Tank farms and loading jetties need a remote controlled fire monitor: a water and foam cannon that a crew can aim from a safe distance. It stands outdoors in the wet on top of a riser from the fire main, idle for months, and must then work at once. If power fails, it must hold its aim, and one person must be able to aim it by hand.

The site operator runs the monitors and pays for their repair. Motors and position sensors must therefore come off with the waterway left in place, and wearing joints must take grease. The crew changes between plain water and foam on site. Supply and signals come by a fixed lead from a separate cabinet to the monitor's foot.

This is a middle-priced product. The maker is a small machining and pipe-welding shop. Its gear hobber feeds only straight through, and the volume won't pay for die-casting dies.

| Need | Target or limit |
|---|---|
| Volume | 300 a year |
| Mounting | EN 1092-1 DN100 PN16 |
| Water | 48 L/s at 0.8 MPa at the nozzle |
| Foam solution | 24 L/s at 0.8 MPa, expanded at least 5 times |
| Proof pressure | 1.6 MPa |
| Pan | 350°, 12°/s |
| Tilt | -30° to +90°, 8°/s |
| Supply | 24 V DC, 280 W with both axes running |
| Hand aiming | at most 150 N at the hand; 25 mm finger room (ISO 13854) |
| Swing radius | at most 1,150 mm |
| Mass | at most 65 kg |
| Enclosures | IP65 |

**Design reasoning**

## What the jet does to the machine

A 40 mm jet has an area of 1,257 mm², so 48 L/s leaves at 38 m/s. Recoil is 48 kg/s × 38 m/s = 1.8 kN; I design for 2 kN. Foam at 24 L/s through 28 mm gives 24 × 39 = 0.94 kN.

Water pressure also tries to pull each swivel apart. On a 92 mm seal, 0.8 MPa gives 5.3 kN, and the proof test gives 10.6 kN.

## Keeping recoil off the drives

| Waterway | Result |
|---|---|
| Riser, side elbow, tilt joint, elbow | Two bends of 114 mm radius put the barrel at least 228 mm off the pan axis: 2 kN × 0.228 m = 456 N·m on the pan drive |
| Two arms, one each side | Balanced, but needs two tilt swivels in line |
| One loop that returns to the middle | Balanced, with one tilt swivel and bought bends |

I take the loop. An elbow, a 140 mm straight and a 180° return lead to the tilt swivel, and one more elbow brings the barrel back into the pan axis's plane. The barrel's centre line also cuts the tilt axis, so neither drive carries recoil, apart from build errors: 5 mm off gives 10 N·m.

The pipe is DN80, 88.9 × 4 mm. Water runs at 9.3 m/s in its 80.9 mm bore, and hoop stress at proof is 1.6 × 80.9 / 8 = 16 MPa.

## A swivel that is also a gearbox

Each swivel turns on two rows of loose 8 mm balls: 42 on a 110 mm circle and 38 on a 100 mm circle, 64 mm apart. They bear at 45°, back to back. The top row holds the joint against the water, and both rows take the jet's moment. On the pan this is worst at -30° tilt, where the recoil line passes 283 mm from the middle of the rows: 2 kN × 0.283 m = 0.57 kN·m.

The worm wheel sits round the waterway between the rows. Module 2.5 with 50 teeth leaves 9.5 mm of rim over the 100 mm bore. Module 2 would put the tooth roots at about 95 mm, inside the bore.

A water seal, a weep hole and a guard seal stand above the balls, so a leak shows before it reaches the races.

## Turning, holding and hand aiming

| Drive | Verdict |
|---|---|
| Motor straight onto the main worm | Needs 150 / (50 × 0.42) = 7.1 N·m at 100 rpm, a much larger motor |
| Geared motor in line | Occupies the end of the shaft where the handwheel belongs |
| Motor across, through a first worm stage | Short, and leaves the shaft's end free |

The third wins. A 100 W motor gives 0.8 N·m at 1,200 rpm. Through 12:1 and 50:1 the joint turns at 2 rpm, or 12°/s; the controller runs tilt at two thirds of that. Torque is 0.8 × 600 × 0.8 × 0.42 = 161 N·m, and I rate the joint at 150.

I allow 11 kg for the tilting part. With its centre 0.25 m out it needs 27 N·m, and 4 kg of water placed at the very mouth would add 31. With 10 N·m for misalignment, about 80 remains for seals and races. The pan has no weight to lift.

At 150 N·m the wheel pushes its worm with 150 / 0.0625 = 2.4 kN, or 3.8 kN at the 240 N·m peak. The thrust bearings are rated at 10.6 kN.

The main worm has one start and a 4.6° lead. It locks while friction stays above 0.076, so there is no brake. The first worm has four starts at 20° and runs backward, so the handwheel needs no clutch. But the wheel then spins with its motor at 100 rpm, and a remote command could catch the hand of whoever is aiming. So the cabinet's lead runs through a lockable IP65 switch on a post or railing just outside the swing, low enough to clear the jet at -30° tilt, at the cost of one more enclosure in the wet. Two of its contacts break one core of each motor, and whoever aims by hand locks them open first. A third contact opens with them and lights a warning at the cabinet, as a forgotten switch would leave the monitor dead at the next fire. At rated torque the hand gives 7.1 / 0.071 = 100 N, plus an estimated 22 N to turn the motor.

## Ends of travel and position

Limit switches trip 2.5° past each range and hard stops act at 5°. The pan's stop ring floats 10° each way on its keys, because a fixed tab and screw can't give a whole turn.

A small worm on the drive shaft turns an upright spindle through 50/58 of the joint's angle. The pan's 350° become 302°, so one absolute sensor reads all of it. Two magnets on the spindle are set separately, one for each limit.

## One nozzle for water, a barrel for foam

The bare 40 mm nozzle throws water. For foam, a barrel screws onto it with a 28 mm tip, four air ports and a small cone that spreads the jet. The 72 mm mouth has (72/28)² = 6.6 times the tip's area, which leaves room for five- to sixfold expansion.

## Pieces, at 300 a year

| Pieces | Material | Process and what it asks |
|---|---|---|
| Journals, outlet ring, nozzle | 304 | Turned; each journal's races and seal grooves in one chucking |
| Housings, swivel caps | 304 | Investment cast, then machined; both caps share a casting |
| Inlet flange | 304 | Plasma cut, turned, drilled |
| Bends | 304 | Bought butt-weld fittings |
| Main worm, drive shaft | 420 | Turned; worm hardened and polished, shaft's bearing seats ground |
| Motor worm | 42CrMo4 | Turned, induction hardened, ground |
| Power worm wheels | Phosphor bronze | Bought, as throated teeth can't be cut straight through |
| Gear case, switch base and cover, handwheel | A356 | Sand cast with at least 1.5° draft, then machined |
| Barrel tube, mouth | 6061-T6, 5052-H32 | Sawn; spun; welded together |
| Stop rings, retainers, shelf, bracket | 304 | Laser cut; stop rings then ground, bracket bent |
| Junction box, lid | 6061-T6 | Milled |

Motors, ball bearings, loose balls, O-rings, glands, connectors and the lockable switch are bought.

## One cable across the pan joint

Both drives ride on the turning body, so their cables don't flex. Only the 12 mm pan cable crosses a joint. It hangs in a loop with 0.85 m of slack, of which the ends of travel use 0.65 m. This avoids a slip ring, but the loop needs free room beside the riser.

## Building and repairing it

Weld and pressure-test the waterway, then paint it. Slide each housing over its journal and feed in the lower balls. Fit wheel, stop ring, circlip and water seals, then screw in the worm. Add the caps, and feed in the upper balls. Each drive is built on the bench and bolted on with three screws, a tongue entering the worm's slot. Limits are set with the switch covers off; nozzle and barrel go on last.

In service, a motor comes off with four screws and its plug. The sensor board lies under a six-screw cover. Each swivel has three grease nipples.

## Check against the brief

The cabinet, its controller and the lockable switch stand apart from the monitor, so the model below leaves them out. The monitor can't be released without the switch and the limit on the motors' combined current.

| Target | Verdict |
|---|---|
| 300 a year | Processes suit it; no die-casting dies |
| DN100 PN16 | Met: eight 18 mm holes on 180 mm |
| 48 L/s water | To be tested; needs a nozzle coefficient of 0.95 |
| 24 L/s foam, 5 times | To be tested; the tip needs a coefficient of 0.97, or a wider bore |
| 1.6 MPa proof | Pipe at 16 MPa; swivels to be tested |
| Pan 350°, tilt -30° to +90° | Met: 2 × 175°, and 30° ± 60° |
| 12 and 8°/s | Met by ratio; to be tested under pressure |
| 280 W | Met by the controller's limit: rated load takes 2 × 5.5 A × 24 V + 1 W = 265 W, but both motors at their 9 A limit would draw 432 W. The controller therefore holds what the two draw together to 11.6 A, which gives 11.6 × 24 + 1 = 279 W. A stiff axis may then slow or stop the other; whether the operator accepts that is still to be asked |
| 150 N by hand | About 122 N calculated; to be tested |
| 25 mm finger room | Not shown: 26 mm as drawn at the closest place, but rim and motor pad stay as sand cast. Their tolerance must be worked out, and the handwheel set further out if it takes more than 1 mm |
| Swing radius 1,150 mm | Met: 228 + 794 = 1,022 mm |
| 65 kg | Estimated 55 kg; to be weighed |
| IP65 | To be tested |
| Holds aim unpowered | To be tested with the jet's vibration; if the worm creeps, it needs a brake with a hand release |
| Motor and sensor repair | Met, with the waterway in place |
| Greasing | Met: three nipples on each swivel |
| Water or foam on site | Met: the barrel and its tip unscrew from the nozzle as one |
| Fixed lead to the foot | Met: it plugs into a 12-pin connector on a bracket at the inlet flange |
| Works at once after months idle | Not shown: the torque to free seals that have stuck must be measured against the 80 N·m left, and corrosion of the 304 in a jetty's salt air assessed |
| Middle price | Not costed; pieces, welding and assembly must be priced before release |

The main open point is the races, which are cut straight into unhardened 304. The worst ball is estimated at 700 N, more than the steel bears elastically, so the tracks will bed in by about 0.01 mm at the works test. Hardened inserts would avoid that but add pieces to both swivels. Wear and play over the monitor's life must be worked out before release; unless they prove harmless, the inserts go in. At -30° the mouth also dips 115 mm below the flange face, so railings must stay clear. The brushed motors have no explosion protection, so the buyer must first say whether the monitor's place is a classified zone; if it is, motors and enclosures must change.

design.py (build123d, millimetres) builds the pieces and their assembly, and ends with product, the parts list, where each made piece names the folder of its shop programs. Its other words: bodies: what moves as one, the first standing still; joins: how the copies of a body hold; joints: a tree, each at 0 in the pose drawn; stops: copies that meet at the end of a range; couples: gears, screws, belts and cables; followers: pushed along until they touch; cables: drawn only; order: each copy with the way it comes from, and how far; show: about six seconds of the product at work; stands: false if it is held, hung or bolted down; mounted: what a wall, door or bench holds; hosted: borne by the machine named in part_of; pushed: stays until it is moved on; part_of: the larger machine; yearly: how many are made in a year; spec: the ratings, loads, sizes and flows of such a product; drives: what moves each axis; tools: tool points with their payload; tolerances: datums, sizes and fits that matter, by piece. Part 1 of 4:

FILE: design.py
"""Remote controlled foam and water monitor, DN80: two worm-driven swivels, two like drives, an aspirating barrel."""

import math
from collections import namedtuple
from functools import cache

from build123d import *


# Axes and waterway
PIPE_D, PIPE_WALL, BEND_R = 88.9, 4, 114  # DN80 pipe and long-radius butt-weld fittings, EN 10253
PAN_Z = 112  # middle of the pan wheel
TILT_X, TILT_Y, TILT_Z = -2 * BEND_R, 165, 315  # middle of the tilt wheel
ELEVATION = 30
WORM_RISE = 12  # the tilt worm rises toward its handwheel, which so clears the loop
PAN_RANGE, TILT_RANGE = 175, 60  # each way; the barrel goes from -30 to +90
WATER_D, PIPE_BORE = 79, PIPE_D - 2 * PIPE_WALL
SLIP, WIDE_SLIP, RUNNING, GRIP = 0.03, 0.09, 0.04, 0.01  # play of a spigot, of one from 100 across, and of a plain bearing; oversize of an m5 bearing seat
DRAFT, STOCK, BLEND_R = 1.5, 2, 3  # of the castings
PITCH = {2.5: 0.45, 3: 0.5, 4: 0.7, 5: 0.8, 6: 1, 10: 1.5, 12: 1.75}
CLEAR = {3: 3.4, 4: 4.5, 5: 5.5, 6: 6.6}

# Inlet flange, EN 1092-1 DN100 PN16
FLANGE_D, FLANGE_T, FLANGE_FACE_D, FLANGE_FACE_T = 220, 22, 158, 3
FLANGE_PCD, FLANGE_HOLE, FLANGE_BOLTS = 180, 18, 8
GASKET_T, FLANGE_WASHER_T, FLANGE_BOLT_L = 2, 3, 65
NECK_D = 114
DRAIN_D, DRAIN_PITCH, DRAIN_Z, DRAIN_ANGLE, DRAIN_SEAT, DRAIN_SEAT_D = 13.157, 1.337, -68, 212, 56, 20  # G1/4

# Pan cable: it leaves the box at the back, is clamped in an arm of the box's shelf, and hangs from there in a loop to the connector on the inlet flange
PAN_CABLE_D, ANCHOR_R, ANCHOR_ANGLE, ANCHOR_ARM_W = 12, 180, 145, 32  # it hangs outside all of the base, on the side away from drive and handwheel
LOOP_REACH, LOOP_W, LOOP_ANGLE = 450, 140, 125
BRACKET_ANGLE, BRACKET_W, BRACKET_T, BRACKET_BEND_R, BRACKET_DROP = 135, 32, 3, 4, 22  # it steps down, so that the drive passes 25 mm over the connector
BRACKET_FOOT, BRACKET_SCREWS_R, BRACKET_THREAD = (72, 108), (80, 100), 10.5
CONNECTOR_R, CONNECTOR_THREAD, CONNECTOR_AXIS, CONNECTOR_ARM = 140, 25, 15, 46

# Swivel: z along its axis from the middle of the wheel, the worm on -y
# The two rows of loose balls bear at 45 degrees, back to back: the top row takes the water's thrust, and both take the jet's moment
# The races are cut in the stainless itself, and bed in at the works test
BALL_D, RACE_R, CONTACT_ANGLE = 8, 4.15, 45
RACE_PLAY, RACE_RELIEF = 0.03, 0.4  # along the axis: the play of each loaded flank, and how far the idle flank stands back
LOW_D, LOW_Z, LOW_BALLS = 110, -24, 42
TOP_D, TOP_Z, TOP_BALLS = 100, 40, 38
LAND_GAP = 0.6  # only the balls carry
JOURNAL_TOP, LAND_END = 68, -41.5
CORD, CORD_GROOVE_W, CORD_GROOVE_DEPTH, LEAD_IN = 3.5, 4.5, 3, (0.7, 2)
# Bore and height of each O-ring; the bores step down beyond the top race, so that no ring rubs over it
GREASE_SEAL, GUARD_SEAL, WATER_SEAL = (LOW_D, -36), (96, 52.5), (92, 63)
SEAL_SHOULDER, WEEP_D, WEEP_Z = 6, 2.5, 56  # a leak of the water seal drips out before the guard seal
CIRCLIP_D, CIRCLIP_T, CIRCLIP_SLOT, CIRCLIP_ROOM = 96.5, 3, 3.15, (119, 24)  # DIN 471 100 x 3
# Hard stops, 5 degrees past each range: the tab of a ring on the wheel keys meets a dog-point screw. The pan's ring floats on the keys, which gives it the whole turn
STOP_PAST, STOP_FLOAT, STOP_RING_D, STOP_TAB_D, STOP_RING_T, STOP_RING_PLAY = 5, 10, 116, 126, 7.5, 0.2  # ground from 8 mm plate, as it sets the wheel's end play
STOP_SCREW, STOP_SCREW_L, DOG_D, DOG_L, STOP_Z = 12, 20, 8.5, 6, 16  # ISO 4028, set one turn off the ring
STOP_THREAD = STOP_SCREW_L - DOG_L - (STOP_SCREW - DOG_D) / 2
WHEEL_KEY, WHEEL_KEY_Z, WHEEL_KEY_ANGLES = (8, 7, 32, 4, 3.3), 6.5, (0, 180)  # DIN 6885: width, height, keyway's length, depth in the shaft and in the hub
HOUSING_D, HOUSING_TOP, HOUSING_END, HOUSING_KNEE, HOUSING_HUB_D = 160, 26, -46, -22, 122
CHAMBER_D, CHAMBER_FLOOR = 134, -13
PAD_W, PAD_Z, PAD_R = 38, (-36, 24.5), 81
# Each race has its own grease nipple, in its idle flank, and so has the worm; they are pumped while the joint turns, and old grease leaves by the wheel's chamber and its relief valve
NIPPLE_OFF_RACE, NIPPLE_ASIDE, NIPPLE_THREAD, NIPPLE_BOSS_D, NIPPLE_BOSS_H, RELIEF_Z = 3.5, 11, 7.5, 12, 3, -3
PAD_ANGLE, FEED_AT = 120, 90  # the balls go into housing and cap where the jet loads their rows least
CAP_FACE, CAP_SHOULDER, CAP_NECK_D, CAP_SPIGOT = 34, 75, 124, 5
CAP_PCD, CAP_ANGLES = 147, ((0, 45, 135, 180, 225, 315), (60, 100, 135, 180, 225, 315))  # the pan's and the tilt's, clear of the loop

# Worm gears. The two that carry power have throated wheels and an axial module; the sensor's wheel is a plain helical gear
Gear = namedtuple("Gear", "module teeth starts centres width backlash helix", defaults=[0])
MAIN = Gear(2.5, 50, 1, 78, 22, 0.2)  # lead angle 4.6 degrees: it locks itself
FIRST = Gear(1, 48, 4, 29.5, 8, 0.18)  # lead angle 20 degrees: the handwheel turns the motor through it
SENSE = Gear(0.7, 58, 1, 30, 6, 0.15, 2.1)
PRESSURE_ANGLE, THROAT_HORN = 20, 0.4  # a throated rim stands so many modules over its throat
CENTRES = MAIN.centres

# Worm tube: x along the worm from the middle of the wheel
TUBE_D, TUBE_BORE, TUBE_END, TUBE_BOSS_D, TUBE_BOSS_L = 48, 38, -64, 54, 14
MOUNT_X, MOUNT_T, MOUNT_W, MOUNT_CORNER, MOUNT_R = 80, 10, 70, 10, 38
WORM_HALF, WORM_COLLAR_D, WORM_COLLARS, WORM_ENDS = 29, 22, (-32, 43), (-60, 86)
SHAFT_D = 15
THRUST_D, THRUST_H = 28, 9  # 51102
BUSH_L, BUSH_LIP, SHIM_T, END_PLAY = 20, 2, 1, 0.1  # the shim is picked at assembly, 0.5 to 1.5 thick, to give this play
END_CAP_T, END_CAP_PCD = 8, 45
TONGUE_W, TONGUE_L, TONGUE_PLAY = 6, 10, 0.09

# Drive: x along the worm, y toward the motor, z toward the switch cover
CASE_X, CASE_Y, CASE_Z, CASE_CORNER, CASE_WALL = (96, 164), (-40, 64), (-47, 66), 10, 6
CASE_SHOULDER, CASE_ROOF, POCKET_CORNER = 32, 50, 20
CASE_SPIGOT, CASE_THROAT_D = 8, 28
TRUNK_D, TRUNK_END, TRUNK_CORE_D, TRUNK_SEAT_D = 76, 228, 54, 57
MOTOR_X, MOTOR_Y, MOTOR_Z = 206, 52, FIRST.centres
MOTOR_D, MOTOR_L, MOTOR_FLANGE, MOTOR_FLANGE_T, MOTOR_HOLES, MOTOR_PILOT_D = 76, 115, 78, 8, 62, 32
MOTOR_PAD_T, MOTOR_SHAFT_D, MOTOR_SHAFT_L = 12, 8, 22
CROSS_D, CROSS_WAY_D, CROSS_END, CROSS_PLUG = 36, 24, -43, 24
LEAD_D, LEAD_FROM_BACK, LEAD_GLAND_H = 7, 16, 18  # the motor's lead runs outside the gear case, behind it, to a socket under the switch base
# The 6002 in the cover locates the drive shaft, and so holds the wheel under its worm: a retainer nips the outer ring, and a circlip and a picked shim hold inner ring and wheel
# against the shaft's collar. The other 6002 floats in its seat
BEARING_D, BEARING_W, INNER_RING_D, BEARING_X, BEARING_FLOAT = 32, 9, 20.5, (92, 226), 1
RETAINER_D, RETAINER_BORE, RETAINER_T, RETAINER_PCD, RETAINER_NIP, RETAINER_THREAD = 51.5, 28, 3, 41, 0.2, 10.5
SINTER_D, SINTER_L = 12, 10  # the seat of a flanged bush
COVER_T, COVER_SPIGOT, COVER_BOSS_D, COVER_END, COVER_PCD = 6, 6, 52, 246, 66
COVER_ANGLES = (75, 180, 285)  # clear of the motor worm's bearings
LIP_SEAL_D, LIP_SEAL_W, COVER_WAY_D = 26, 7, 24
SUMP_T, SUMP_LIP, SUMP_INSET = 3, 1, 8
DRIVE_SEAT_D, DRIVE_HUB_D, HAND_SEAT_D, SHAFT_BODY_D = 17, 26, 14, 17.5
SMALL_KEY = (5, 5, 18, 3, 2.3)
KEY_X = (213, 268)
HANDWHEEL_D, HANDWHEEL_RIM, HANDWHEEL_HUB_D, HANDWHEEL_HUB = 154, 12, 32, (-30, 10)
HANDWHEEL_X = 278  # 25 mm of finger room to motor and loop, ISO 13854
SPOKE_W, SPOKE_T = (28, 22), 9
# The motor worm runs in its own bearings, of which the front one takes its thrust; the motor only turns it, by a cross pin in a slot
Bearing = namedtuple("Bearing", "bore inner_d outside width y")
FRONT_BEARING, TAIL_BEARING = Bearing(15, 19.2, 28, 7, 24), Bearing(7, 11.8, 22, 7, -26)  # 6902 and 627, with C3 play for their tight seats
SHAFT_CLIP, BORE_CLIP = (14.3, 1, 1.1), (29.4, 1.2, 1.3)  # DIN 471 15 x 1 and DIN 472 28 x 1.2: groove, ring and groove's width
MOTOR_WORM_HALF, MOTOR_NECK_D, MOTOR_HUB_D, MOTOR_HUB_END, MOTOR_HUB_BORE = 11, 8.4, 17.5, 47, 8.4
DRIVE_PIN_D, DRIVE_PIN_L, DRIVE_PIN_Y, DRIVE_SLOT_W, DRIVE_SLOT_L = 3, 16, 42, 3.1, 8

# Limit switch box, on the sensor spindle
SPINDLE_X, SPINDLE_Y, SPINDLE_D = 130, SENSE.centres, 8
SENSE_WORM_HALF, SENSE_HUB_D, SENSE_HUB_TOP = 10, 18, 13
FLAT_R, FLAT_L = 3.4, 6  # the spindle's flat, for the wheel's set screw
BASE_D, BASE_TOP, BASE_FLOOR, BASE_NECK_D, BASE_SPIGOT_D, BASE_PCD = 146, 94, 82, 64, 44, 55
BASE_BOSS_D, BASE_BOSS_Z = 22, (48, BASE_FLOOR)
# The spindle is held between its collar, under the lower bush, and a circlip over the upper one, so it stays in mesh while the disc's screw is loose
SPINDLE_CLIP, SPINDLE_CLIP_D, SPINDLE_CLIP_MOUTH = (6, 0.7, 0.75), 12, 5.26  # E-clip DIN 6799 6: groove, ring and groove's width; outside; mouth
SPINDLE_CLIP_Z = BASE_BOSS_Z[1] + 2.2
SOCKET_R, SOCKET_THREAD, SOCKET_SEAT, SOCKET_SEAT_D, SOCKET_FACE, SOCKET_TAIL, LEAD_PLUG_L = 48, 16, 74.5, 22, 4, 10, 38  # the motor's socket, IEC 61076-2-111 M12
DOME_D, DOME_TOP, DOME_WALL, DOME_FLANGE_T, DOME_LIP, DOME_PCD, DOME_SCREWS = 120, 155, 5, 8, 8, 133, 6
DOME_CORD, DOME_SEAL_D, DOME_GROOVE_D, DOME_GROOVE_W = 2, 116, 116.6, 2.7
JACK_ANGLES = (120, 300)  # threads in which two of its screws lift the cover off
GLAND_Z, GLAND_SEAT, GLAND_BOSS_D, GLAND_D = 134, 63, 35, 25
GLAND_ANGLES = (60, 240)
COIL_R, COIL_Z, COIL_BUNDLE = 43, 145, 5  # the cores make a turn under the cover, so that it can be laid aside with its plugs in
STANDOFF_L, STANDOFF_PCD = 35, 80
BOARD_D, BOARD_T, BOARD_Z, BOARD_TURN = 100, 1.6, BASE_FLOOR + STANDOFF_L, 180
NOTCH_R, NOTCH_ANGLE = 7, 292  # in the board's rim, over the motor's socket
TEST_HOLE_D, TEST_HOLES = 0.7, {"+5V": (-8, -11), "GND": (-12, -18), "SDA": (9, -7.5), "SCL": (-1, -6)}
# Each limit is set by itself: a disc on the spindle carries one magnet, a ring on the disc the other. The axis is wound back from a hard stop by a third of a turn of its handwheel,
# the disc is turned until its switch trips, and clamped; then the ring, at the other stop. Last, the encoder's zero is written from above, through the board's plated test holes
DISC_D, DISC_T, DISC_TOP, DISC_FOOT, LEDGE_D, LEDGE_T = 38, 8, BOARD_Z - 3.5, SPINDLE_CLIP_Z + SPINDLE_CLIP[1], 42, 1.5  # the disc stands on the circlip
MAGNET_RING_D, TRIM_ANGLE = 58, 45  # from magnet to clamp screw, which so looks out between two standoffs when it is set
MAGNET_D, MAGNET_T, HALL_R = 4, 3, (15, 25)
HALL_REACH, LIMIT_PAST = 3.5, 2.5  # a switch trips so many mm before its magnet is under it, and so many degrees past the range

# Barrel: z along it from the tilt axis
RING_Z, RING_D, RING_SEAT, RING_THROAT_D = (BEND_R, 200), 95, 182, 58
RING_FLARE, RING_LIP_D, RING_LIP_L = (150, 172), 99, 6
OUTLET_D, OUTLET_PITCH = 75.184, 2.309  # G2 1/2
WASHER_T, WASHER_SQUEEZE = 3, 0.5
COLLAR_D, COLLAR_END, COLLAR_FLATS, NOZZLE_WAIST_D = 80, 232, 75, 64
# The bare nozzle throws 48 L/s of water at 8 bar. The foam barrel screws onto it, and the tip in its spider narrows the jet to 24 L/s, which the mouth lets expand five to six times
JET_D, JET_Z, NOZZLE_END, TIP_THREAD, TIP_PITCH, TIP_THREAD_END = 40, 285, 305, 54, 2, 295
FOAM_JET_D, FOAM_JET_Z, FOAM_TIP_END, FOAM_TIP_WALL = 28, 320, 325, 4
NOSE_D, NOSE_SEAL_D, NOSE_CORD, NOSE_GROOVE = 48, 45, 2, (299.5, 302.2)  # the nozzle's nose, with the O-ring that seals the tip
VANE_W, VANE_L, VANE_T = 62, 40, 1.5
SPIDER_Z, SPIDER_L, SPIDER_LIP = 275, 26, 3
PORT_R, PORT_W, PORT_ARC, PORTS = 39.5, 13, 52, 4  # air ports
CONE_D, CONE_L, CONE_THREAD = 12, 20, 10.5  # the cone that spreads the jet over the barrel, where it draws air and foams
BREAKER_T, BREAKER_ARM, BREAKER_EYE, BREAKER_PCD, BREAKER_POST_L, BREAKER_THREAD = 3, 3, 11, 66, 45, 13.5
BARREL_D, BARREL_WALL, BARREL_END, BARREL_SCREW_Z = 108, 3, 640, 286
BARREL_SEAT_D = 103  # bored for the spider
MOUTH_D, MOUTH_CONE, MOUTH_END = 78, (650, 735), 793

# Junction box: x along it; its cables come in on +y, and the two plugged glands on -y are spares, for a powered nozzle and a lamp
BOX_L, BOX_W, BOX_H, BOX_WALL, BOX_CORNER = 110, 72, 66, 6, 10
BOX_FLOOR, BOX_ROOM_CORNER, BOX_RING_T, STRIP_THREAD = 9, 20, 1, 5
BOX_R, BOX_ANGLE = 119, 45  # its middle from the pan axis, and its turn
BOX_SCREWS, BOX_FEET = (94, 56), 46
ENTRY_Z, ENTRY_PITCH, ENTRY_D = 29, 48, 20
DRIVE_ENTRY_Z, PAN_ENTRY_Z = 48, 22
LID_H, LID_RECESS, LID_GASKET_T, LID_SQUEEZE = 10, 6, 2, 0.3
LID_CROWN, LID_CROWN_H = (82, 60, 12), 4
SHELF_T, POST_D, POST_L, POST_ANGLES = 5, 15, 30, (180, 225)
STRIP_POLES, STRIP_PITCH, STRIP_W, STRIP_H, STRIP_AXIS = 12, 8, 16.5, 6.4, 3.4
CABLE_D, CORE_D, SIGNAL_D = 16, 2, 1.5
Gland = namedtuple("Gland", "thread flats height cable seal sleeve")  # sleeve: the length of the clamp that some have on their cap nut
DRIVE_GLAND, ENTRY_GLAND, ANCHOR_GLAND = Gland(GLAND_D, 29, 27, CABLE_D, 21.1, 15), Gland(ENTRY_D, 24, 24, PAN_CABLE_D, 16.9, 0), Gland(ENTRY_D, 24, 24, PAN_CABLE_D, 16.9, 15)

ABOVE, BELOW = (Align.CENTER, Align.CENTER, Align.MIN), (Align.CENTER, Align.CENTER, Align.MAX)
FLIP = Rot(180, 0, 0)


# Sketches and features that many pieces share
def polar(radius, angle):
    return radius * math.cos(math.radians(angle)), radius * math.sin(math.radians(angle))


def ring_of(diameter, count, start=0):
    return [polar(diameter / 2, start + 360 * k / count) for k in range(count)]


def grid_of(length, width, x=0, y=0):
    return [(x + a * length / 2, y + b * width / 2) for a, b in ((1, 1), (-1, 1), (-1, -1), (1, -1))]


def segments(corners):
    """The lines and arcs (start, end, centre or None) round corners (r, z) or (r, z, "C1" for a chamfer, "R3" for a radius)."""
    spots, cuts = [Vector(*c[:2]) for c in corners], []
    for k, corner in enumerate(corners):
        here = spots[k]
        if len(corner) == 2:
            cuts.append((here, here, None))
            continue
        back, on = (spots[k - 1] - here).normalized(), (spots[(k + 1) % len(spots)] - here).normalized()
        size, half, arc = float(corner[2][1:]), math.acos(back.dot(on)) / 2, corner[2][0] == "R"
        leg = size / math.tan(half) if arc else size
        cuts.append((here + back * leg, here + on * leg, here + (back + on).normalized() * (size / math.sin(half)) if arc else None))
    path = [part for cut, after in zip(cuts, cuts[1:] + cuts[:1]) for part in (cut, (cut[1], after[0], None))]
    return [part for part in path if (part[0] - part[1]).length > 1e-6]


def section(corners, plane=Plane.XZ):
    with BuildSketch(plane) as sketch:
        with BuildLine():
            for start, end, centre in segments(corners):
                if centre is None:
                    Line(start, end)
                else:
                    ThreePointArc(start, centre + ((start + end) / 2 - centre).normalized() * (start - centre).length, end)
        make_face()
    return sketch.sketch


def band(inner_d, outer_d, z0, z1):
    return section([(inner_d / 2, z0), (outer_d / 2, z0), (outer_d / 2, z1), (inner_d / 2, z1)])


def face_at(origin, normal, x_dir=None):
    return Location(Plane(origin, x_dir=x_dir, z_dir=normal))


def radial(radius, angle, z):
    """A place on a round face, looking outward."""
    return face_at((*polar(radius, angle), z), (*polar(1, angle), 0), (0, 0, 1))


def at(spots, z):
    return [Pos(x, y, z) for x, y in spots]


def drilled(diameter, depth):
    Cylinder(diameter / 2, depth, align=BELOW, mode=Mode.SUBTRACT)


def tapped(size, depth):
    """A blind thread, and the drilled hole that goes three pitches on."""
    drilled(size, depth)
    drilled(size - PITCH[size], depth + 3 * PITCH[size])


def keyway(key, shaft_d, z, angle=0):
    """A closed keyway in a shaft."""
    with BuildSketch(Plane.YZ.offset(shaft_d / 2 - key[3])) as slot:
        with Locations((0, z)):
            SlotOverall(key[2], key[0], rotation=90)
    extrude(slot.sketch.rotate(Axis.Z, angle), key[1], mode=Mode.SUBTRACT)


def hub_keyway(key, bore_d):
    Box(bore_d / 2 + key[4], key[0], 100, align=(Align.MIN, Align.CENTER, Align.CENTER), mode=Mode.SUBTRACT)


def drafted(x, y, z=(-80, 80), corner=0):
    """A block that narrows both ways from the parting at z = 0."""
    with BuildPart() as block:
        with BuildSketch() as plan:
            with Locations((sum(x) / 2, sum(y) / 2)):
                Rectangle(x[1] - x[0], y[1] - y[0])
            if corner:
                fillet(plan.vertices(), corner)
        for height in filter(None, z):
            extrude(plan.sketch, height, taper=DRAFT)
    return block.part


def blended(part, radius):
    """Adds a lump to a casting, with a fillet where they meet."""
    add(part)
    fillet(edges(Select.NEW), radius)


def lean(height):
    return abs(height) * math.tan(math.radians(DRAFT))


# Worm gears
def wheel_d(gear):
    return gear.module * gear.teeth / math.cos(math.radians(gear.helix))


def worm_d(gear):
    return 2 * gear.centres - wheel_d(gear)


def worm_lead(gear):
    return math.pi * wheel_d(gear) / gear.teeth * gear.starts


def wheel_twist(gear):
    """Degrees by which a helical wheel's teeth wind over its width."""
    return math.degrees(gear.width * math.tan(math.radians(gear.helix)) / (wheel_d(gear) / 2))


def worm_groove(gear):
    """The groove's width at its root, its depth and its flank angle, in a plane through the axis."""
    flank = math.atan(math.tan(math.radians(PRESSURE_ANGLE)) / math.cos(math.radians(gear.helix)))
    return worm_lead(gear) / gear.starts / 2 - 2.5 * gear.module * math.tan(flank), 2.25 * gear.module, math.degrees(flank)


def outline_of(gear, z, turn, gap):
    """A wheel's outline from the two flanks of one gap, each a list of (radius, angle) from the root up."""
    step = 360 / gear.teeth
    with BuildLine() as tooth:
        rising = Spline(*[polar(r, a) for r, a in gap[1]])
        falling = Spline(*[polar(r, step + a) for r, a in reversed(gap[0])])
        Line(polar(*gap[0][0]), rising @ 0)
        Line(rising @ 1, falling @ 0)
    return Face(Wire([edge.moved(Location((0, 0, z), (0, 0, turn + k * step))) for k in range(gear.teeth) for edge in tooth.edges()]))


def helical_teeth(gear):
    """Involute teeth from z = 0 up, with a gap on +x at their foot."""
    module, pitch_r = gear.module, wheel_d(gear) / 2
    pressure, root_r = math.radians(worm_groove(gear)[2]), pitch_r - 1.25 * module
    involute = lambda angle: math.tan(angle) - angle
    half_gap = lambda r: math.degrees(math.pi / 2 / gear.teeth + gear.backlash / 2 / pitch_r - involute(pressure) + involute(math.acos(pitch_r * math.cos(pressure) / r)))
    flank = [(r, half_gap(r)) for r in (root_r + k * module for k in (0.3, 0.75, 1.25, 1.75, 2.25))]
    flank = [(root_r + up * module, flank[0][1] - math.degrees(across * module / root_r)) for up, across in ((0, 0.3), (0.09, 0.09))] + flank
    loft([outline_of(gear, gear.width * k, wheel_twist(gear) * k, [[(r, side * a) for r, a in flank] for side in (-1, 1)]) for k in (0, 1)])


def swept_angle(gear, z, radius, side):
    """The angle to which the worm's thread sweeps one side of a gap, at this height and radius of its wheel."""
    pitch_r, worm_r, angles = wheel_d(gear) / 2, worm_d(gear) / 2, []
    for rise in (gear.module * (1.25 - k / 40) for k in range(100)):
        near = gear.centres - math.sqrt(max((worm_r + rise) ** 2 - z ** 2, 0))
        if near <= radius:
            half_thread = (math.pi * gear.module / 2 + gear.backlash) / 2 - rise * math.tan(math.radians(PRESSURE_ANGLE))
            along = worm_lead(gear) * math.asin(z / (worm_r + rise)) / math.tau + side * half_thread
            angles.append(side * along / pitch_r + abs(math.acos(near / radius) - math.sqrt(radius ** 2 - near ** 2) / pitch_r))
    return side * math.degrees(max(angles))


def throated_teeth(gear):
    """Teeth that wrap round the worm and touch it along a line, about z = 0, with a gap on +x."""
    tip_r, worm_r, sections = wheel_d(gear) / 2 + (1 + THROAT_HORN) * gear.module, worm_d(gear) / 2, []
    for z in (gear.width * k / 4 for k in range(-2, 3)):
        root_r = gear.centres - math.sqrt((worm_r + 1.2 * gear.module) ** 2 - z ** 2)
        radii = [root_r + (tip_r - root_r) * k / 5 for k in range(6)]
        sections.append(outline_of(gear, z, 0, [[(r, swept_angle(gear, z, r, side)) for r in radii] for side in (-1, 1)]))
    loft(sections)
    Torus(gear.centres, worm_r - gear.module, mode=Mode.SUBTRACT)


def worm_thread(gear, middle, half):
    """Cuts a right-hand worm; a groove lies on +x at its middle."""
    (tip, depth, flank), lead, root_r = worm_groove(gear), worm_lead(gear), worm_d(gear) / 2 - 1.25 * gear.module
    top_r, mouth = root_r + depth + 0.2, tip / 2 + (depth + 0.2) * math.tan(math.radians(flank))
    with BuildPart() as turn:
        with BuildLine() as path:
            Helix(lead, lead, root_r)
        sweep(section([(root_r, -tip / 2), (top_r, -mouth), (top_r, mouth), (root_r, tip / 2)]), path.wire(), is_frenet=True)
    turns = math.ceil((half + mouth) / lead)
    for start in range(gear.starts):
        for k in range(-turns, turns):
            with Locations(Location((0, 0, middle + k * lead), (0, 0, 360 * start / gear.starts))):
                add(turn.part, mode=Mode.SUBTRACT)


def worm_blank(gear, middle, half, shaft_d):
    """The corners of a worm before it is threaded, with sloped ends."""
    tip_r = worm_d(gear) / 2 + gear.module
    land = half - (tip_r - shaft_d / 2)
    return [(shaft_d / 2, middle - half, "R1"), (tip_r, middle - land), (tip_r, middle + land), (shaft_d / 2, middle + half, "R1")]


# Waterway
FLANGE = [(NECK_D / 2 + 0.2, 0, "C1"), (FLANGE_FACE_D / 2, 0), (FLANGE_FACE_D / 2 + FLANGE_FACE_T, FLANGE_FACE_T), (FLANGE_D / 2, FLANGE_FACE_T, "C1.5"),
          (FLANGE_D / 2, FLANGE_T, "C1.5"), (NECK_D / 2 + 0.2, FLANGE_T, "C1")]
FLANGE_HOLES = ring_of(FLANGE_PCD, FLANGE_BOLTS, 180 / FLANGE_BOLTS)
BRACKET_HOLES = [polar(radius, BRACKET_ANGLE) for radius in BRACKET_SCREWS_R]


def make_inlet_flange():
    with BuildPart() as flange:
        revolve(section(FLANGE), Axis.Z)
        with Locations(*FLANGE_HOLES):
            Hole(FLANGE_HOLE / 2)
        with Locations(*at(BRACKET_HOLES, FLANGE_T)):
            tapped(5, BRACKET_THREAD)
    return flange.part


CONNECTOR_HOLE = CONNECTOR_THREAD + 0.3


def make_connector_bracket():
    """It lies along x from the pan axis, on the flange's back at z = 0."""
    web, end, low = BRACKET_FOOT[1] + BRACKET_BEND_R, CONNECTOR_R + BRACKET_W / 2, -BRACKET_DROP
    inner, outer = f"R{BRACKET_BEND_R}", f"R{BRACKET_BEND_R + BRACKET_T}"
    with BuildPart() as bracket:
        extrude(section([(BRACKET_FOOT[0], 0), (web, 0, inner), (web, low, outer), (end, low), (end, low + BRACKET_T), (web + BRACKET_T, low + BRACKET_T, inner),
                         (web + BRACKET_T, BRACKET_T, outer), (BRACKET_FOOT[0], BRACKET_T)]), BRACKET_W / 2, both=True)
        upright = bracket.edges().filter_by(Axis.Z).group_by(Axis.X)
        fillet(upright[0] + upright[-1], BRACKET_W / 4)
        with Locations(*[(radius, 0) for radius in BRACKET_SCREWS_R]):
            Hole(CLEAR[5] / 2)
        with Locations((CONNECTOR_R, 0)):
            Hole(CONNECTOR_HOLE / 2)
    return bracket.part


WHEEL_FACE, LOW_LAND_R, TOP_LAND_R = MAIN.width / 2, (LOW_D - LAND_GAP) / 2, (TOP_D - LAND_GAP) / 2
CIRCLIP_Z = WHEEL_FACE + STOP_RING_T + STOP_RING_PLAY
NECK_FOOT = GASKET_T + 5 - PAN_Z  # set back in the flange for the inner weld
JOURNAL_END, CAP_TOP = BEND_R - TILT_Y, TILT_Z - BEND_R - PAN_Z  # the seams, on thin necks that keep the heat from races and seals
(GUARD_LAND_R, GUARD_STEP), (WATER_LAND_R, WATER_STEP) = [((d - LAND_GAP) / 2, z - SEAL_SHOULDER) for d, z in (GUARD_SEAL, WATER_SEAL)]
JOURNAL = [(LOW_LAND_R, -WHEEL_FACE, "C1"), ((TOP_D - WIDE_SLIP) / 2, -WHEEL_FACE), ((TOP_D - WIDE_SLIP) / 2, CIRCLIP_Z + 1), (TOP_LAND_R, CIRCLIP_Z + 2),
           (TOP_LAND_R, GUARD_STEP, "C0.8"), (GUARD_LAND_R, GUARD_STEP), (GUARD_LAND_R, WATER_STEP, "C0.8"), (WATER_LAND_R, WATER_STEP), (WATER_LAND_R, JOURNAL_TOP, "C1"), (WATER_D / 2, JOURNAL_TOP, "C0.5")]
PAN_JOURNAL = [(WATER_D / 2, NECK_FOOT + 22), (WATER_D / 2 + 10, NECK_FOOT), (NECK_D / 2, NECK_FOOT, "C1"), (NECK_D / 2, HOUSING_END - 2, "C1"), (LOW_LAND_R, HOUSING_END - 2), *JOURNAL]
TILT_JOURNAL = [(WATER_D / 2, LAND_END), (PIPE_BORE / 2, JOURNAL_END), (PIPE_D / 2, JOURNAL_END), (PIPE_D / 2, LAND_END, "R2"), (LOW_LAND_R, LAND_END, "C1"), *JOURNAL]
# Grooves of a journal: root diameter, from, to
JOURNAL_GROOVES = [(CIRCLIP_D, CIRCLIP_Z, CIRCLIP_Z + CIRCLIP_SLOT),
                   *[(d - 2 * CORD_GROOVE_DEPTH, z - CORD_GROOVE_W / 2, z + CORD_GROOVE_W / 2) for d, z in (GREASE_SEAL, GUARD_SEAL, WATER_SEAL)]]
# Each journal is turned so that its wheel meets its worm
PAN_TURN = 270
TILT_TURN = PAN_TURN - 90 / MAIN.teeth - 180
# A row of balls: its circle, height and count, and the side of it on which the outer race bears
LOW_ROW, TOP_ROW = BALL_ROWS = (LOW_D, LOW_Z, LOW_BALLS, 1), (TOP_D, TOP_Z, TOP_BALLS, -1)
INNER, OUTER = -1, 1


def race_of(row, side):
    """The radius on which a race's two flanks have their centres, and the heights of these: the loaded flank's, then the idle one's."""
    (diameter, z, _, outer_flank), aside = row, (RACE_R - BALL_D / 2) * math.sin(math.radians(CONTACT_ANGLE))
    loaded = z - side * outer_flank * (aside - RACE_PLAY)
    return diameter / 2 - side * aside, loaded, loaded - side * outer_flank * RACE_RELIEF


def race(row, side):
    radius, *heights = race_of(row, side)
    with BuildSketch(Plane.XZ, mode=Mode.PRIVATE) as groove:
        with Locations((radius, sum(heights) / 2)):
            SlotCenterToCenter(RACE_RELIEF, 2 * RACE_R, rotation=90)
    revolve(groove.sketch, Axis.Z, mode=Mode.SUBTRACT)


def journal(corners):
    with BuildPart() as tube:
        revolve(section(corners), Axis.Z)
        for root_d, z0, z1 in JOURNAL_GROOVES:
            revolve(band(root_d, NECK_D, z0, z1), Axis.Z, mode=Mode.SUBTRACT)
        for row in BALL_ROWS:
            race(row, INNER)
        for angle in WHEEL_KEY_ANGLES:
            keyway(WHEEL_KEY, TOP_D, WHEEL_KEY_Z, angle)
    return tube.part


def make_pan_journal():
    with BuildPart() as tube:
        add(journal(PAN_JOURNAL))
        with Locations(radial(NECK_D / 2, DRAIN_ANGLE - PAN_TURN, DRAIN_Z)):
            drilled(DRAIN_SEAT_D, NECK_D / 2 - DRAIN_SEAT)
            drilled(DRAIN_D, NECK_D / 4)
    return tube.part


def make_tilt_journal():
    return journal(TILT_JOURNAL)


DOG_TIP = STOP_RING_D / 2 + PITCH[STOP_SCREW]


def swept_bar(radius, width, middle, half):
    """What a bar that points out from the axis covers within this radius, when it swings half degrees each way of middle."""
    with BuildSketch(mode=Mode.PRIVATE) as swept:
        Polygon((0, 0), *[polar(2 * radius, middle + half * k / 2) for k in range(-2, 3)], align=None)
        offset(amount=width / 2)
        Circle(radius, mode=Mode.INTERSECT)
    return swept.sketch


def stop_ring(turn, travel, play):
    """turn: its journal's; travel: degrees each way until the stop screw meets the tab; play: degrees each way on the keys."""
    with BuildPart() as ring:
        with BuildSketch():
            Circle(STOP_TAB_D / 2)
            add(swept_bar(STOP_TAB_D, DOG_D, PAD_ANGLE - turn, travel), mode=Mode.SUBTRACT)
            Circle(STOP_RING_D / 2)
            Circle(TOP_D / 2 + STOP_RING_PLAY, mode=Mode.SUBTRACT)
            for angle in WHEEL_KEY_ANGLES:
                add(swept_bar(TOP_D / 2 + WHEEL_KEY[4] + STOP_RING_PLAY, WHEEL_KEY[0], angle, play), mode=Mode.SUBTRACT)
        extrude(amount=STOP_RING_T)
    return ring.part


def make_pan_stop_ring():
    return stop_ring(PAN_TURN, PAN_RANGE + STOP_PAST - STOP_FLOAT, STOP_FLOAT)


def make_tilt_stop_ring():
    return stop_ring(TILT_TURN, TILT_RANGE + STOP_PAST, math.degrees(STOP_RING_PLAY / TOP_D * 2))


HOUSING_SKIN = [(HOUSING_HUB_D / 2, HOUSING_END, "R5"), (HOUSING_D / 2, HOUSING_KNEE, "R16")]
HOUSING_BORE = [(0, HOUSING_TOP + 1), (CHAMBER_D / 2 + 1.8, HOUSING_TOP + 1), (CHAMBER_D / 2, HOUSING_TOP - 0.8), (CHAMBER_D / 2, CHAMBER_FLOOR, "R1"), (LOW_D / 2, CHAMBER_FLOOR, "C0.5"),
                (LOW_D / 2, HOUSING_END + 2.5), (LOW_D / 2 + 1.4, HOUSING_END - 1), (0, HOUSING_END - 1)]
CAP_HOLES = [[polar(CAP_PCD / 2, angle) for angle in angles] for angles in CAP_ANGLES]
HOUSING_HOLES = sorted({*CAP_HOLES[0], *CAP_HOLES[1]})  # one housing takes either cap
END_CAP_HOLES = ring_of(END_CAP_PCD, 4, 45)
MOUNT_HOLES = [(-MOUNT_R, 0), (0, MOUNT_R), (0, -MOUNT_R)]
CAP_THREAD, END_CAP_THREAD = 14, 10
LOW_NIPPLE, RELIEF_SPOT = [radial(PAD_R, PAD_ANGLE, z) * Pos(0, side * NIPPLE_ASIDE) for side, z in ((-1, LOW_Z - NIPPLE_OFF_RACE), (1, RELIEF_Z))]
WORM_NIPPLE, TOP_NIPPLE = radial(CENTRES + TUBE_D / 2 + NIPPLE_BOSS_H, 270, 0), radial(CAP_NECK_D / 2, PAD_ANGLE, TOP_Z + NIPPLE_OFF_RACE)
# The hole of each nipple, through to what it feeds
LOW_FEED, WORM_FEED, TOP_FEED = (LOW_NIPPLE, PAD_R - LOW_D / 2 + 3), (WORM_NIPPLE, (TUBE_D - TUBE_BORE) / 2 + NIPPLE_BOSS_H + 3), (TOP_NIPPLE, (CAP_NECK_D - TOP_D) / 2 + 1)
PAD_HOLES = [(10, radial(PAD_R, PAD_ANGLE, LOW_Z)), (STOP_SCREW, radial(PAD_R, PAD_ANGLE, STOP_Z)), (6, RELIEF_SPOT)]


def grease_way(place, depth):
    with Locations(place):
        drilled(6, NIPPLE_THREAD)
        drilled(6 - PITCH[6], depth)


@cache
def housing_casting(stock):
    """The outside of a swivel housing, with stock on the faces that are cut."""
    along, worm_axis = Plane((0, -CENTRES, 0), x_dir=(0, -1, 0), z_dir=(0, 0, 1)), Axis((0, -CENTRES, 0), (1, 0, 0))
    with BuildPart() as tube:
        revolve(section([(0, TUBE_END), (TUBE_D / 2, TUBE_END), (TUBE_D / 2, MOUNT_X), (0, MOUNT_X)], along), worm_axis)
    with BuildPart() as casting:
        revolve(section([(0, HOUSING_END), *HOUSING_SKIN, (HOUSING_D / 2, 2 * HOUSING_TOP), (0, 2 * HOUSING_TOP)]), Axis.Z)
        blended(tube.part, BLEND_R)
        with Locations((0, 0, HOUSING_TOP + stock)):
            Cylinder(HOUSING_D / 2 + 2, 2 * HOUSING_TOP, align=ABOVE, mode=Mode.SUBTRACT)
        boss, back = TUBE_END + TUBE_BOSS_L, MOUNT_X - MOUNT_T
        revolve(section([(0, TUBE_END - stock), (TUBE_BOSS_D / 2, TUBE_END - stock), (TUBE_BOSS_D / 2, boss, "R2"), (TUBE_D / 2 - 1, boss + 5), (0, boss + 5)], along), worm_axis)
        revolve(section([(0, back - 12), (TUBE_D / 2 - 0.5, back - 12), (TUBE_D / 2 + 2, back, "R2"), (TUBE_D / 2 + 6, back), (TUBE_D / 2 + 6, back + 1), (0, back + 1)], along), worm_axis)
        with BuildSketch(Plane.YZ.offset(back)) as flange:
            with Locations((-CENTRES, 0)):
                RectangleRounded(MOUNT_W, MOUNT_W, MOUNT_CORNER, rotation=45)
        extrude(amount=MOUNT_T + stock)
        extrude(split(flange.sketch, Plane.XZ.offset(CENTRES - TUBE_D / 2 - 3), keep=Keep.BOTTOM, mode=Mode.PRIVATE), -15)  # web between flange and body
        with BuildSketch(radial(LOW_D / 2, PAD_ANGLE, sum(PAD_Z) / 2)):  # pad for ball plug, stop screw, grease nipple and relief valve
            RectangleRounded(PAD_Z[1] - PAD_Z[0], PAD_W, 6)
        extrude(amount=PAD_R - LOW_D / 2)
        fillet(edges(Select.NEW), 0.8)
        with Locations(WORM_NIPPLE):
            Cylinder(NIPPLE_BOSS_D / 2, 2 * NIPPLE_BOSS_H, align=BELOW)
        fillet(edges(Select.NEW), 1.5)
    return casting.part


def make_swivel_housing():
    with BuildPart() as housing:
        add(housing_casting(0))
        revolve(section(HOUSING_BORE), Axis.Z, mode=Mode.SUBTRACT)
        race(LOW_ROW, OUTER)
        with Locations(face_at((MOUNT_X, -CENTRES, 0), (1, 0, 0), (0, 1, 0))):
            drilled(TUBE_BORE, MOUNT_X - TUBE_END)
            with Locations(*MOUNT_HOLES):
                drilled(CLEAR[6], MOUNT_T)
        with Locations(face_at((TUBE_END, -CENTRES, 0), (-1, 0, 0), (0, 1, 0))):
            with Locations(*END_CAP_HOLES):
                tapped(4, END_CAP_THREAD)
        with Locations(*at(HOUSING_HOLES, HOUSING_TOP)):
            tapped(6, CAP_THREAD)
        for size, place in PAD_HOLES:
            with Locations(place):
                drilled(size, HOUSING_D / 4)
        for feed in (LOW_FEED, WORM_FEED):
            grease_way(*feed)
    return housing.part


def seal_bore(seal, outer_d):
    """The corners of a seal's bore, from its lead-in out to the wider bore before it."""
    radius, step = seal[0] / 2, seal[1] - SEAL_SHOULDER + 1
    return [(radius, step + LEAD_IN[1]), (radius + LEAD_IN[0], step), (outer_d / 2, step)]


CAP_FOOT, CAP_FLOOR = HOUSING_TOP - CAP_SPIGOT, JOURNAL_TOP + 1
CAP = [(CIRCLIP_ROOM[0] / 2, CAP_FOOT), ((CHAMBER_D - WIDE_SLIP) / 2, CAP_FOOT, "C0.8"), ((CHAMBER_D - WIDE_SLIP) / 2, HOUSING_TOP), (HOUSING_D / 2, HOUSING_TOP, "C0.5"),
       (HOUSING_D / 2, CAP_FACE, "C1"), (CAP_NECK_D / 2, CAP_FACE, "R1"), (CAP_NECK_D / 2, CAP_SHOULDER - 4, "R6"), (PIPE_D / 2, CAP_SHOULDER + 2, "R4"), (PIPE_D / 2, CAP_TOP),
       (PIPE_BORE / 2, CAP_TOP), (PIPE_BORE / 2, CAP_FLOOR), (WATER_SEAL[0] / 2, CAP_FLOOR), *seal_bore(WATER_SEAL, GUARD_SEAL[0]), *seal_bore(GUARD_SEAL, TOP_D),
       (TOP_D / 2, CIRCLIP_ROOM[1], "C1"), (CIRCLIP_ROOM[0] / 2, CIRCLIP_ROOM[1])]


def swivel_cap(holes):
    with BuildPart() as cap:
        revolve(section(CAP), Axis.Z)
        race(TOP_ROW, OUTER)
        with Locations(*at(holes, CAP_FACE)):
            drilled(CLEAR[6], CAP_FACE - HOUSING_TOP)
        for diameter, z in ((10, TOP_Z), (WEEP_D, WEEP_Z)):
            with Locations(radial(CAP_NECK_D / 2, FEED_AT, z)):
                drilled(diameter, CAP_NECK_D / 4)
        grease_way(*TOP_FEED)
    return cap.part


def make_swivel_cap():
    return swivel_cap(CAP_HOLES[0])


def make_tilt_swivel_cap():
    return swivel_cap(CAP_HOLES[1])


LOOP_RUN = TILT_Y + CAP_TOP - BEND_R


def make_loop_pipe():
    with BuildPart() as pipe:
        revolve(band(PIPE_BORE, PIPE_D, 0, LOOP_RUN), Axis.Z)
    return pipe.part


def make_bend(angle):
    """A butt-weld fitting, which starts along z and bends toward y."""
    with BuildPart() as bend:
        with BuildSketch():
            Circle(PIPE_D / 2)
            Circle(PIPE_BORE / 2, mode=Mode.SUBTRACT)
        revolve(axis=Axis((0, BEND_R, 0), (-1, 0, 0)), revolution_arc=angle)
    return bend.part


RING = [(PIPE_BORE / 2, RING_Z[0]), (PIPE_D / 2, RING_Z[0]), (PIPE_D / 2, RING_FLARE[0], "R40"), (RING_D / 2, RING_FLARE[1], "R40"), (RING_D / 2, RING_Z[1] - RING_LIP_L),
        (RING_LIP_D / 2, RING_Z[1] - RING_LIP_L, "C1"), (RING_LIP_D / 2, RING_Z[1], "C1"), (OUTLET_D / 2, RING_Z[1]), (OUTLET_D / 2, RING_SEAT),
        (RING_THROAT_D / 2, RING_SEAT), (RING_THROAT_D / 2, RING_SEAT - 2), (PIPE_BORE / 2, RING_FLARE[0])]
RING_RELIEF = (OUTLET_D + 0.8, RING_SEAT, RING_SEAT + 5)


def make_outlet_ring():
    with BuildPart() as ring:
        revolve(section(RING), Axis.Z)
        revolve(band(RING_THROAT_D, *RING_RELIEF), Axis.Z, mode=Mode.SUBTRACT)
    return ring.part


NOZZLE_FOOT = RING_SEAT + WASHER_T - WASHER_SQUEEZE
NOZZLE = [(VANE_W / 2, NOZZLE_FOOT, "C0.5"), (OUTLET_D / 2, NOZZLE_FOOT, "C1.6"), (OUTLET_D / 2, RING_Z[1]), (COLLAR_D / 2, RING_Z[1], "C0.5"), (COLLAR_D / 2, COLLAR_END, "R20"),
          (NOZZLE_WAIST_D / 2, SPIDER_Z), (TIP_THREAD / 2, SPIDER_Z), (TIP_THREAD / 2, TIP_THREAD_END, "C1.5"), (NOSE_D / 2 - 0.1, TIP_THREAD_END), (NOSE_D / 2 - 0.1, NOZZLE_END, "C0.6"),
          (JET_D / 2, NOZZLE_END), (JET_D / 2, JET_Z, "R30"), (RING_THROAT_D / 2, RING_SEAT + VANE_L + 6), (RING_THROAT_D / 2, RING_SEAT + VANE_L), (VANE_W / 2, RING_SEAT + VANE_L)]
NOZZLE_RELIEFS = [(OUTLET_D - 3.4, RING_Z[1] - 4.5, RING_Z[1]), (TIP_THREAD - 3, SPIDER_Z, SPIDER_Z + 4)]
FLATS_Z = (RING_Z[1] + 6, RING_Z[1] + 24)


def make_nozzle():
    with BuildPart() as nozzle:
        revolve(section(NOZZLE), Axis.Z)
        for root_d, z0, z1 in (*NOZZLE_RELIEFS, (NOSE_SEAL_D, *NOSE_GROOVE)):
            revolve(band(root_d, COLLAR_D, z0, z1), Axis.Z, mode=Mode.SUBTRACT)
        with Locations(*[radial(COLLAR_FLATS / 2, angle, sum(FLATS_Z) / 2) for angle in (0, 180)]):  # spanner flats
            Box(FLATS_Z[1] - FLATS_Z[0], COLLAR_D, 5, align=ABOVE, mode=Mode.SUBTRACT)
    return nozzle.part


def make_vane():
    """Two of these, slotted into a cross, take the swirl out of the water."""
    with BuildPart() as vane:
        with BuildSketch() as blank:
            Rectangle(VANE_W - 0.2, VANE_L)
            chamfer(blank.vertices(), 0.6)
            Rectangle(VANE_T + 0.2, VANE_L, align=(Align.CENTER, Align.MIN), mode=Mode.SUBTRACT)
        extrude(amount=VANE_T)
    return vane.part


def make_nozzle_washer():
    with BuildPart() as washer:
        with BuildSketch():
            Circle(OUTLET_D / 2 - 0.6)
            Circle(VANE_W / 2 + 0.5, mode=Mode.SUBTRACT)
        extrude(amount=WASHER_T)
    return washer.part


SPIDER_R, SPIDER_FRONT = BARREL_SEAT_D / 2 - 0.08, SPIDER_Z + SPIDER_L
SPIDER_RELIEF = (TIP_THREAD + 0.6, TIP_THREAD_END - 3.5, TIP_THREAD_END + 0.5)
FOAM_TIP = [(NOSE_D / 2 + FOAM_TIP_WALL, SPIDER_FRONT), (NOSE_D / 2 + FOAM_TIP_WALL, NOZZLE_END + FOAM_TIP_WALL), (FOAM_JET_D / 2 + FOAM_TIP_WALL, FOAM_TIP_END), (FOAM_JET_D / 2, FOAM_TIP_END),
            (FOAM_JET_D / 2, FOAM_JET_Z, "R15"), (JET_D / 2 + 0.3, NOZZLE_END + 0.5), (NOSE_D / 2, NOZZLE_END + 0.5), (NOSE_D / 2, SPIDER_RELIEF[2] + LEAD_IN[1]), (NOSE_D / 2 + LEAD_IN[0], SPIDER_RELIEF[2])]
SPIDER = [(TIP_THREAD / 2, SPIDER_Z), (BARREL_D / 2, SPIDER_Z, "C0.5"), (BARREL_D / 2, SPIDER_Z + SPIDER_LIP), (SPIDER_R, SPIDER_Z + SPIDER_LIP), (SPIDER_R, SPIDER_FRONT, "C1"),
          *FOAM_TIP, (TIP_THREAD / 2, SPIDER_RELIEF[2])]
BARREL_SCREW_ANGLES = [(k + 0.5) * 360 / PORTS for k in range(PORTS)]
SPIDER_THREAD = 11
BREAKER_HOLES, BREAKER_Z = [polar(BREAKER_PCD / 2, angle) for angle in BARREL_SCREW_ANGLES], SPIDER_FRONT + BREAKER_POST_L


def make_air_spider():
    with BuildPart() as spider:
        revolve(section(SPIDER), Axis.Z)
        revolve(band(NOSE_D, *SPIDER_RELIEF), Axis.Z, mode=Mode.SUBTRACT)
        with BuildSketch(Plane.XY.offset(SPIDER_Z)):
            with BuildLine(mode=Mode.PRIVATE) as arc:
                CenterArc((0, 0), PORT_R, -PORT_ARC / 2, PORT_ARC)
            with PolarLocations(0, PORTS):
                SlotArc(arc.edge(), PORT_W)
        extrude(amount=SPIDER_L, mode=Mode.SUBTRACT)
        with Locations(*[radial(SPIDER_R, angle, BARREL_SCREW_Z) for angle in BARREL_SCREW_ANGLES]):
            tapped(5, SPIDER_THREAD)
        with Locations(*at(BREAKER_HOLES, SPIDER_FRONT)):
            tapped(4, BREAKER_THREAD)
    return spider.part


def make_breaker_cross():
    """It holds the cone before the foam tip, and its arms split the spreading jet."""
    with BuildPart() as cross:
        with BuildSketch():
            Circle(CONE_D / 2 - 0.5)
            for angle in BARREL_SCREW_ANGLES[:2]:
                Rectangle(BREAKER_PCD, BREAKER_ARM, rotation=angle)
            with Locations(*BREAKER_HOLES):
                Circle(BREAKER_EYE / 2)
            with Locations((0, 0), *BREAKER_HOLES):
                Circle(CLEAR[4] / 2, mode=Mode.SUBTRACT)
        extrude(amount=BREAKER_T)
    return cross.part


CONE = [(0, -CONE_L), (0.5, -CONE_L), (CONE_D / 2, -4), (CONE_D / 2, 0), (0, 0)]


def make_breaker_cone():
    with BuildPart() as cone:
        revolve(section(CONE), Axis.Z)
        tapped(4, CONE_THREAD)
    return cone.part

BARREL_TUBE = [(BARREL_SEAT_D / 2, SPIDER_Z + SPIDER_LIP, "C0.5"), (BARREL_D / 2, SPIDER_Z + SPIDER_LIP), (BARREL_D / 2, BARREL_END), (BARREL_D / 2 - BARREL_WALL, BARREL_END),
               (BARREL_D / 2 - BARREL_WALL, SPIDER_Z + SPIDER_L + 2), (BARREL_SEAT_D / 2, SPIDER_Z + SPIDER_L + 1)]


def make_barrel_tube():
    with BuildPart() as tube:
        revolve(section(BARREL_TUBE), Axis.Z)
        with Locations(*[radial(BARREL_D / 2, angle, BARREL_SCREW_Z) for angle in BARREL_SCREW_ANGLES]):
            drilled(CLEAR[5], 2 * BARREL_WALL)
    return tube.part


def mouth_side(inset):
    """One face of the spun mouth, from its edge to the seam; z runs back from the edge."""
    neck_r, tube_r, (wide, narrow) = MOUTH_D / 2 - inset, BARREL_D / 2 - inset, (MOUTH_END - z for z in MOUTH_CONE)
    return [(neck_r, 0, "C0.5"), (neck_r, narrow, f"R{60 + inset}"), (tube_r, wide, f"R{60 - inset}"), (tube_r, MOUTH_END - BARREL_END)]


def make_barrel_mouth():
    with BuildPart() as mouth:
        revolve(section(mouth_side(0) + mouth_side(BARREL_WALL)[::-1]), Axis.Z)
    return mouth.part


# Main worm gear
def wheel_bore(diameter, z0, z1):
    revolve(section([(0, z0), (diameter / 2 + 0.6, z0), (diameter / 2, z0 + 0.6), (diameter / 2, z1 - 0.6), (diameter / 2 + 0.6, z1), (0, z1)]), Axis.Z, mode=Mode.SUBTRACT)


def make_worm_wheel():
    with BuildPart() as wheel:
        throated_teeth(MAIN)
        wheel_bore(TOP_D, -WHEEL_FACE, WHEEL_FACE)
        with Locations(*[Rot(0, 0, angle) for angle in WHEEL_KEY_ANGLES]):
            hub_keyway(WHEEL_KEY, TOP_D)
    return wheel.part


WORM_R = (SHAFT_D - RUNNING) / 2
WORM_SHAFT = [(0, WORM_ENDS[0]), (WORM_R, WORM_ENDS[0], "C0.8"), (WORM_R, WORM_COLLARS[0] - 5), (SHAFT_D / 2, WORM_COLLARS[0] - 4), (SHAFT_D / 2, WORM_COLLARS[0]), (WORM_COLLAR_D / 2, WORM_COLLARS[0]),
              *worm_blank(MAIN, 0, WORM_HALF, WORM_COLLAR_D), (WORM_COLLAR_D / 2, WORM_COLLARS[1]), (SHAFT_D / 2, WORM_COLLARS[1]), (SHAFT_D / 2, WORM_COLLARS[1] + 4), (WORM_R, WORM_COLLARS[1] + 5),
              (WORM_R, WORM_ENDS[1], "C0.8"), (0, WORM_ENDS[1])]


def make_worm_shaft():
    with BuildPart() as shaft:
        revolve(section(WORM_SHAFT), Axis.Z)
        worm_thread(MAIN, 0, WORM_HALF)
        with Locations((0, 0, WORM_ENDS[1])):  # slot for the drive shaft's tongue
            Box(TONGUE_W, 2 * SHAFT_D, TONGUE_L, align=BELOW, mode=Mode.SUBTRACT)
    return shaft.part


BUSH_END, WASHER_SEAT_R = BUSH_L + BUSH_LIP, THRUST_D / 2 + 0.05  # its lip centres the thrust bearing's housing washer
BUSH = [(SHAFT_D / 2, 0, "C0.5"), ((TUBE_BORE - SLIP) / 2, 0, "C0.8"), ((TUBE_BORE - SLIP) / 2, BUSH_END, "C0.8"), (WASHER_SEAT_R, BUSH_END, "C0.5"), (WASHER_SEAT_R, BUSH_L), (SHAFT_D / 2, BUSH_L, "C0.5")]
BUSH_X = (WORM_COLLARS[0] - THRUST_H - BUSH_L, WORM_COLLARS[1] + THRUST_H + BUSH_L)
END_CAP_SPIGOT = BUSH_X[0] - SHIM_T - END_PLAY - TUBE_END
END_CAP = [(0, -END_CAP_SPIGOT), ((TUBE_BORE - SLIP) / 2, -END_CAP_SPIGOT, "C0.5"), ((TUBE_BORE - SLIP) / 2, 0), (TUBE_BOSS_D / 2, 0, "C0.5"), (TUBE_BOSS_D / 2, END_CAP_T, "C0.8"),
           (16, END_CAP_T), (13, END_CAP_T + 3), (0, END_CAP_T + 3)]


def make_worm_bush():
    with BuildPart() as bush:
        revolve(section(BUSH), Axis.Z)
    return bush.part


def make_worm_end_cap():
    with BuildPart() as cap:
        revolve(section(END_CAP), Axis.Z)
        with Locations(*END_CAP_HOLES):
            Hole(CLEAR[4] / 2)
    return cap.part


# Drive
CASE_MIDDLE = (sum(CASE_X) / 2, sum(CASE_Y) / 2)
SUMP_HOLES = grid_of(CASE_X[1] - CASE_X[0] - 2 * SUMP_INSET, CASE_Y[1] - CASE_Y[0] - 2 * SUMP_INSET, *CASE_MIDDLE)
BASE_HOLES = ring_of(BASE_PCD, 4, 45)
MOTOR_HOLE_SPOTS = grid_of(MOTOR_HOLES, MOTOR_HOLES)
COVER_HOLES = [polar(COVER_PCD / 2, angle) for angle in COVER_ANGLES]
CASE_THREADS = {"mount": 12, "cover": 12, "base": 10.5, "sump": 15, "motor": 14}
SEAT_DEPTH, PILOT_DEPTH, CROSS_THREAD, CROSS_CORE = COVER_SPIGOT + 1, 3, 14, 16.5
FRONT_END = FRONT_BEARING.y + FRONT_BEARING.width
PAD_BACK = MOTOR_Y - MOTOR_PAD_T


def shoulder(inset):
    """What the case loses along its upper front edge."""
    y, z = CASE_Y[0] + inset, CASE_Z[1] - CASE_SHOULDER - inset / 2
    return section([(y - 10, z - 10), (y + 50, z + 50), (y - 10, z + 50)], Plane.YZ)


@cache
def case_casting():
    """The outside of the gear case as cast, parted at z = 0, with stock on its faces."""
    with BuildPart() as chest:
        add(drafted(CASE_X, CASE_Y, (CASE_Z[0] - STOCK, CASE_Z[1] + STOCK), CASE_CORNER))
        extrude(shoulder(0), TRUNK_END, mode=Mode.SUBTRACT)
    face, end = MOUNT_X - STOCK - 1, TRUNK_END + STOCK + 0.5
    with BuildPart() as mount:
        with BuildSketch(Plane.YZ.offset(face)):
            RectangleRounded(MOUNT_W, MOUNT_W, MOUNT_CORNER, rotation=45)
        extrude(amount=CASE_X[0] + CASE_CORNER - face)
    with BuildPart() as trunk:
        with Locations(face_at((CASE_X[1] - CASE_CORNER, 0, 0), (1, 0, 0), (0, 0, -1))):
            Cylinder(TRUNK_D / 2, end - CASE_X[1] + CASE_CORNER, align=ABOVE)
    with BuildPart() as nose:
        with Locations(face_at((MOUNT_X, 0, 0), (-1, 0, 0))):
            Cylinder(TUBE_BORE / 2 + STOCK, CASE_SPIGOT + STOCK, align=ABOVE)
        add(drafted((MOUNT_X - CASE_SPIGOT - STOCK, end), (-TRUNK_D, TRUNK_D)), mode=Mode.INTERSECT)
    with BuildPart() as cross:
        r, wide = CROSS_D / 2, CROSS_D / 2 + lean(MOTOR_Z + CROSS_D / 2)
        top, low = f"R{r - 0.5}", -CROSS_D / 2
        extrude(section([(MOTOR_X - wide, 0), (MOTOR_X - wide + lean(low), low, top), (MOTOR_X + wide - lean(low), low, top), (MOTOR_X + wide, 0), (MOTOR_X + r, MOTOR_Z + r, top),
                         (MOTOR_X - r, MOTOR_Z + r, top)]), TRUNK_D, both=True)
        add(drafted((CASE_X[0], COVER_END), (CROSS_END - STOCK - 1, MOTOR_Y - 4)), mode=Mode.INTERSECT)
    with BuildPart() as pad:
        with BuildSketch(Plane.XZ):
            with Locations((MOTOR_X - 5, MOTOR_Z)):  # it runs into the chest
                RectangleRounded(MOTOR_FLANGE + 15, MOTOR_FLANGE, 10)
        extrude(amount=-TRUNK_D)
        add(drafted((SPINDLE_X, MOTOR_X + MOTOR_FLANGE / 2 + 2), (PAD_BACK, MOTOR_Y + STOCK + 1.5)), mode=Mode.INTERSECT)
    with BuildPart() as casting:
        add(chest.part)
        for lump in (mount, trunk, cross):
            blended(lump.part, BLEND_R)
        add(drafted((face + 0.1, end - 0.1), (-TRUNK_D, TRUNK_D)), mode=Mode.INTERSECT)
        add([nose.part, pad.part])
        add(drafted((CASE_X[1] - CASE_CORNER, MOTOR_X), (SPINDLE_Y - 6, MOTOR_Y - 3), (-6, MOTOR_Z + 12)))  # web behind the motor pad
    return casting.part
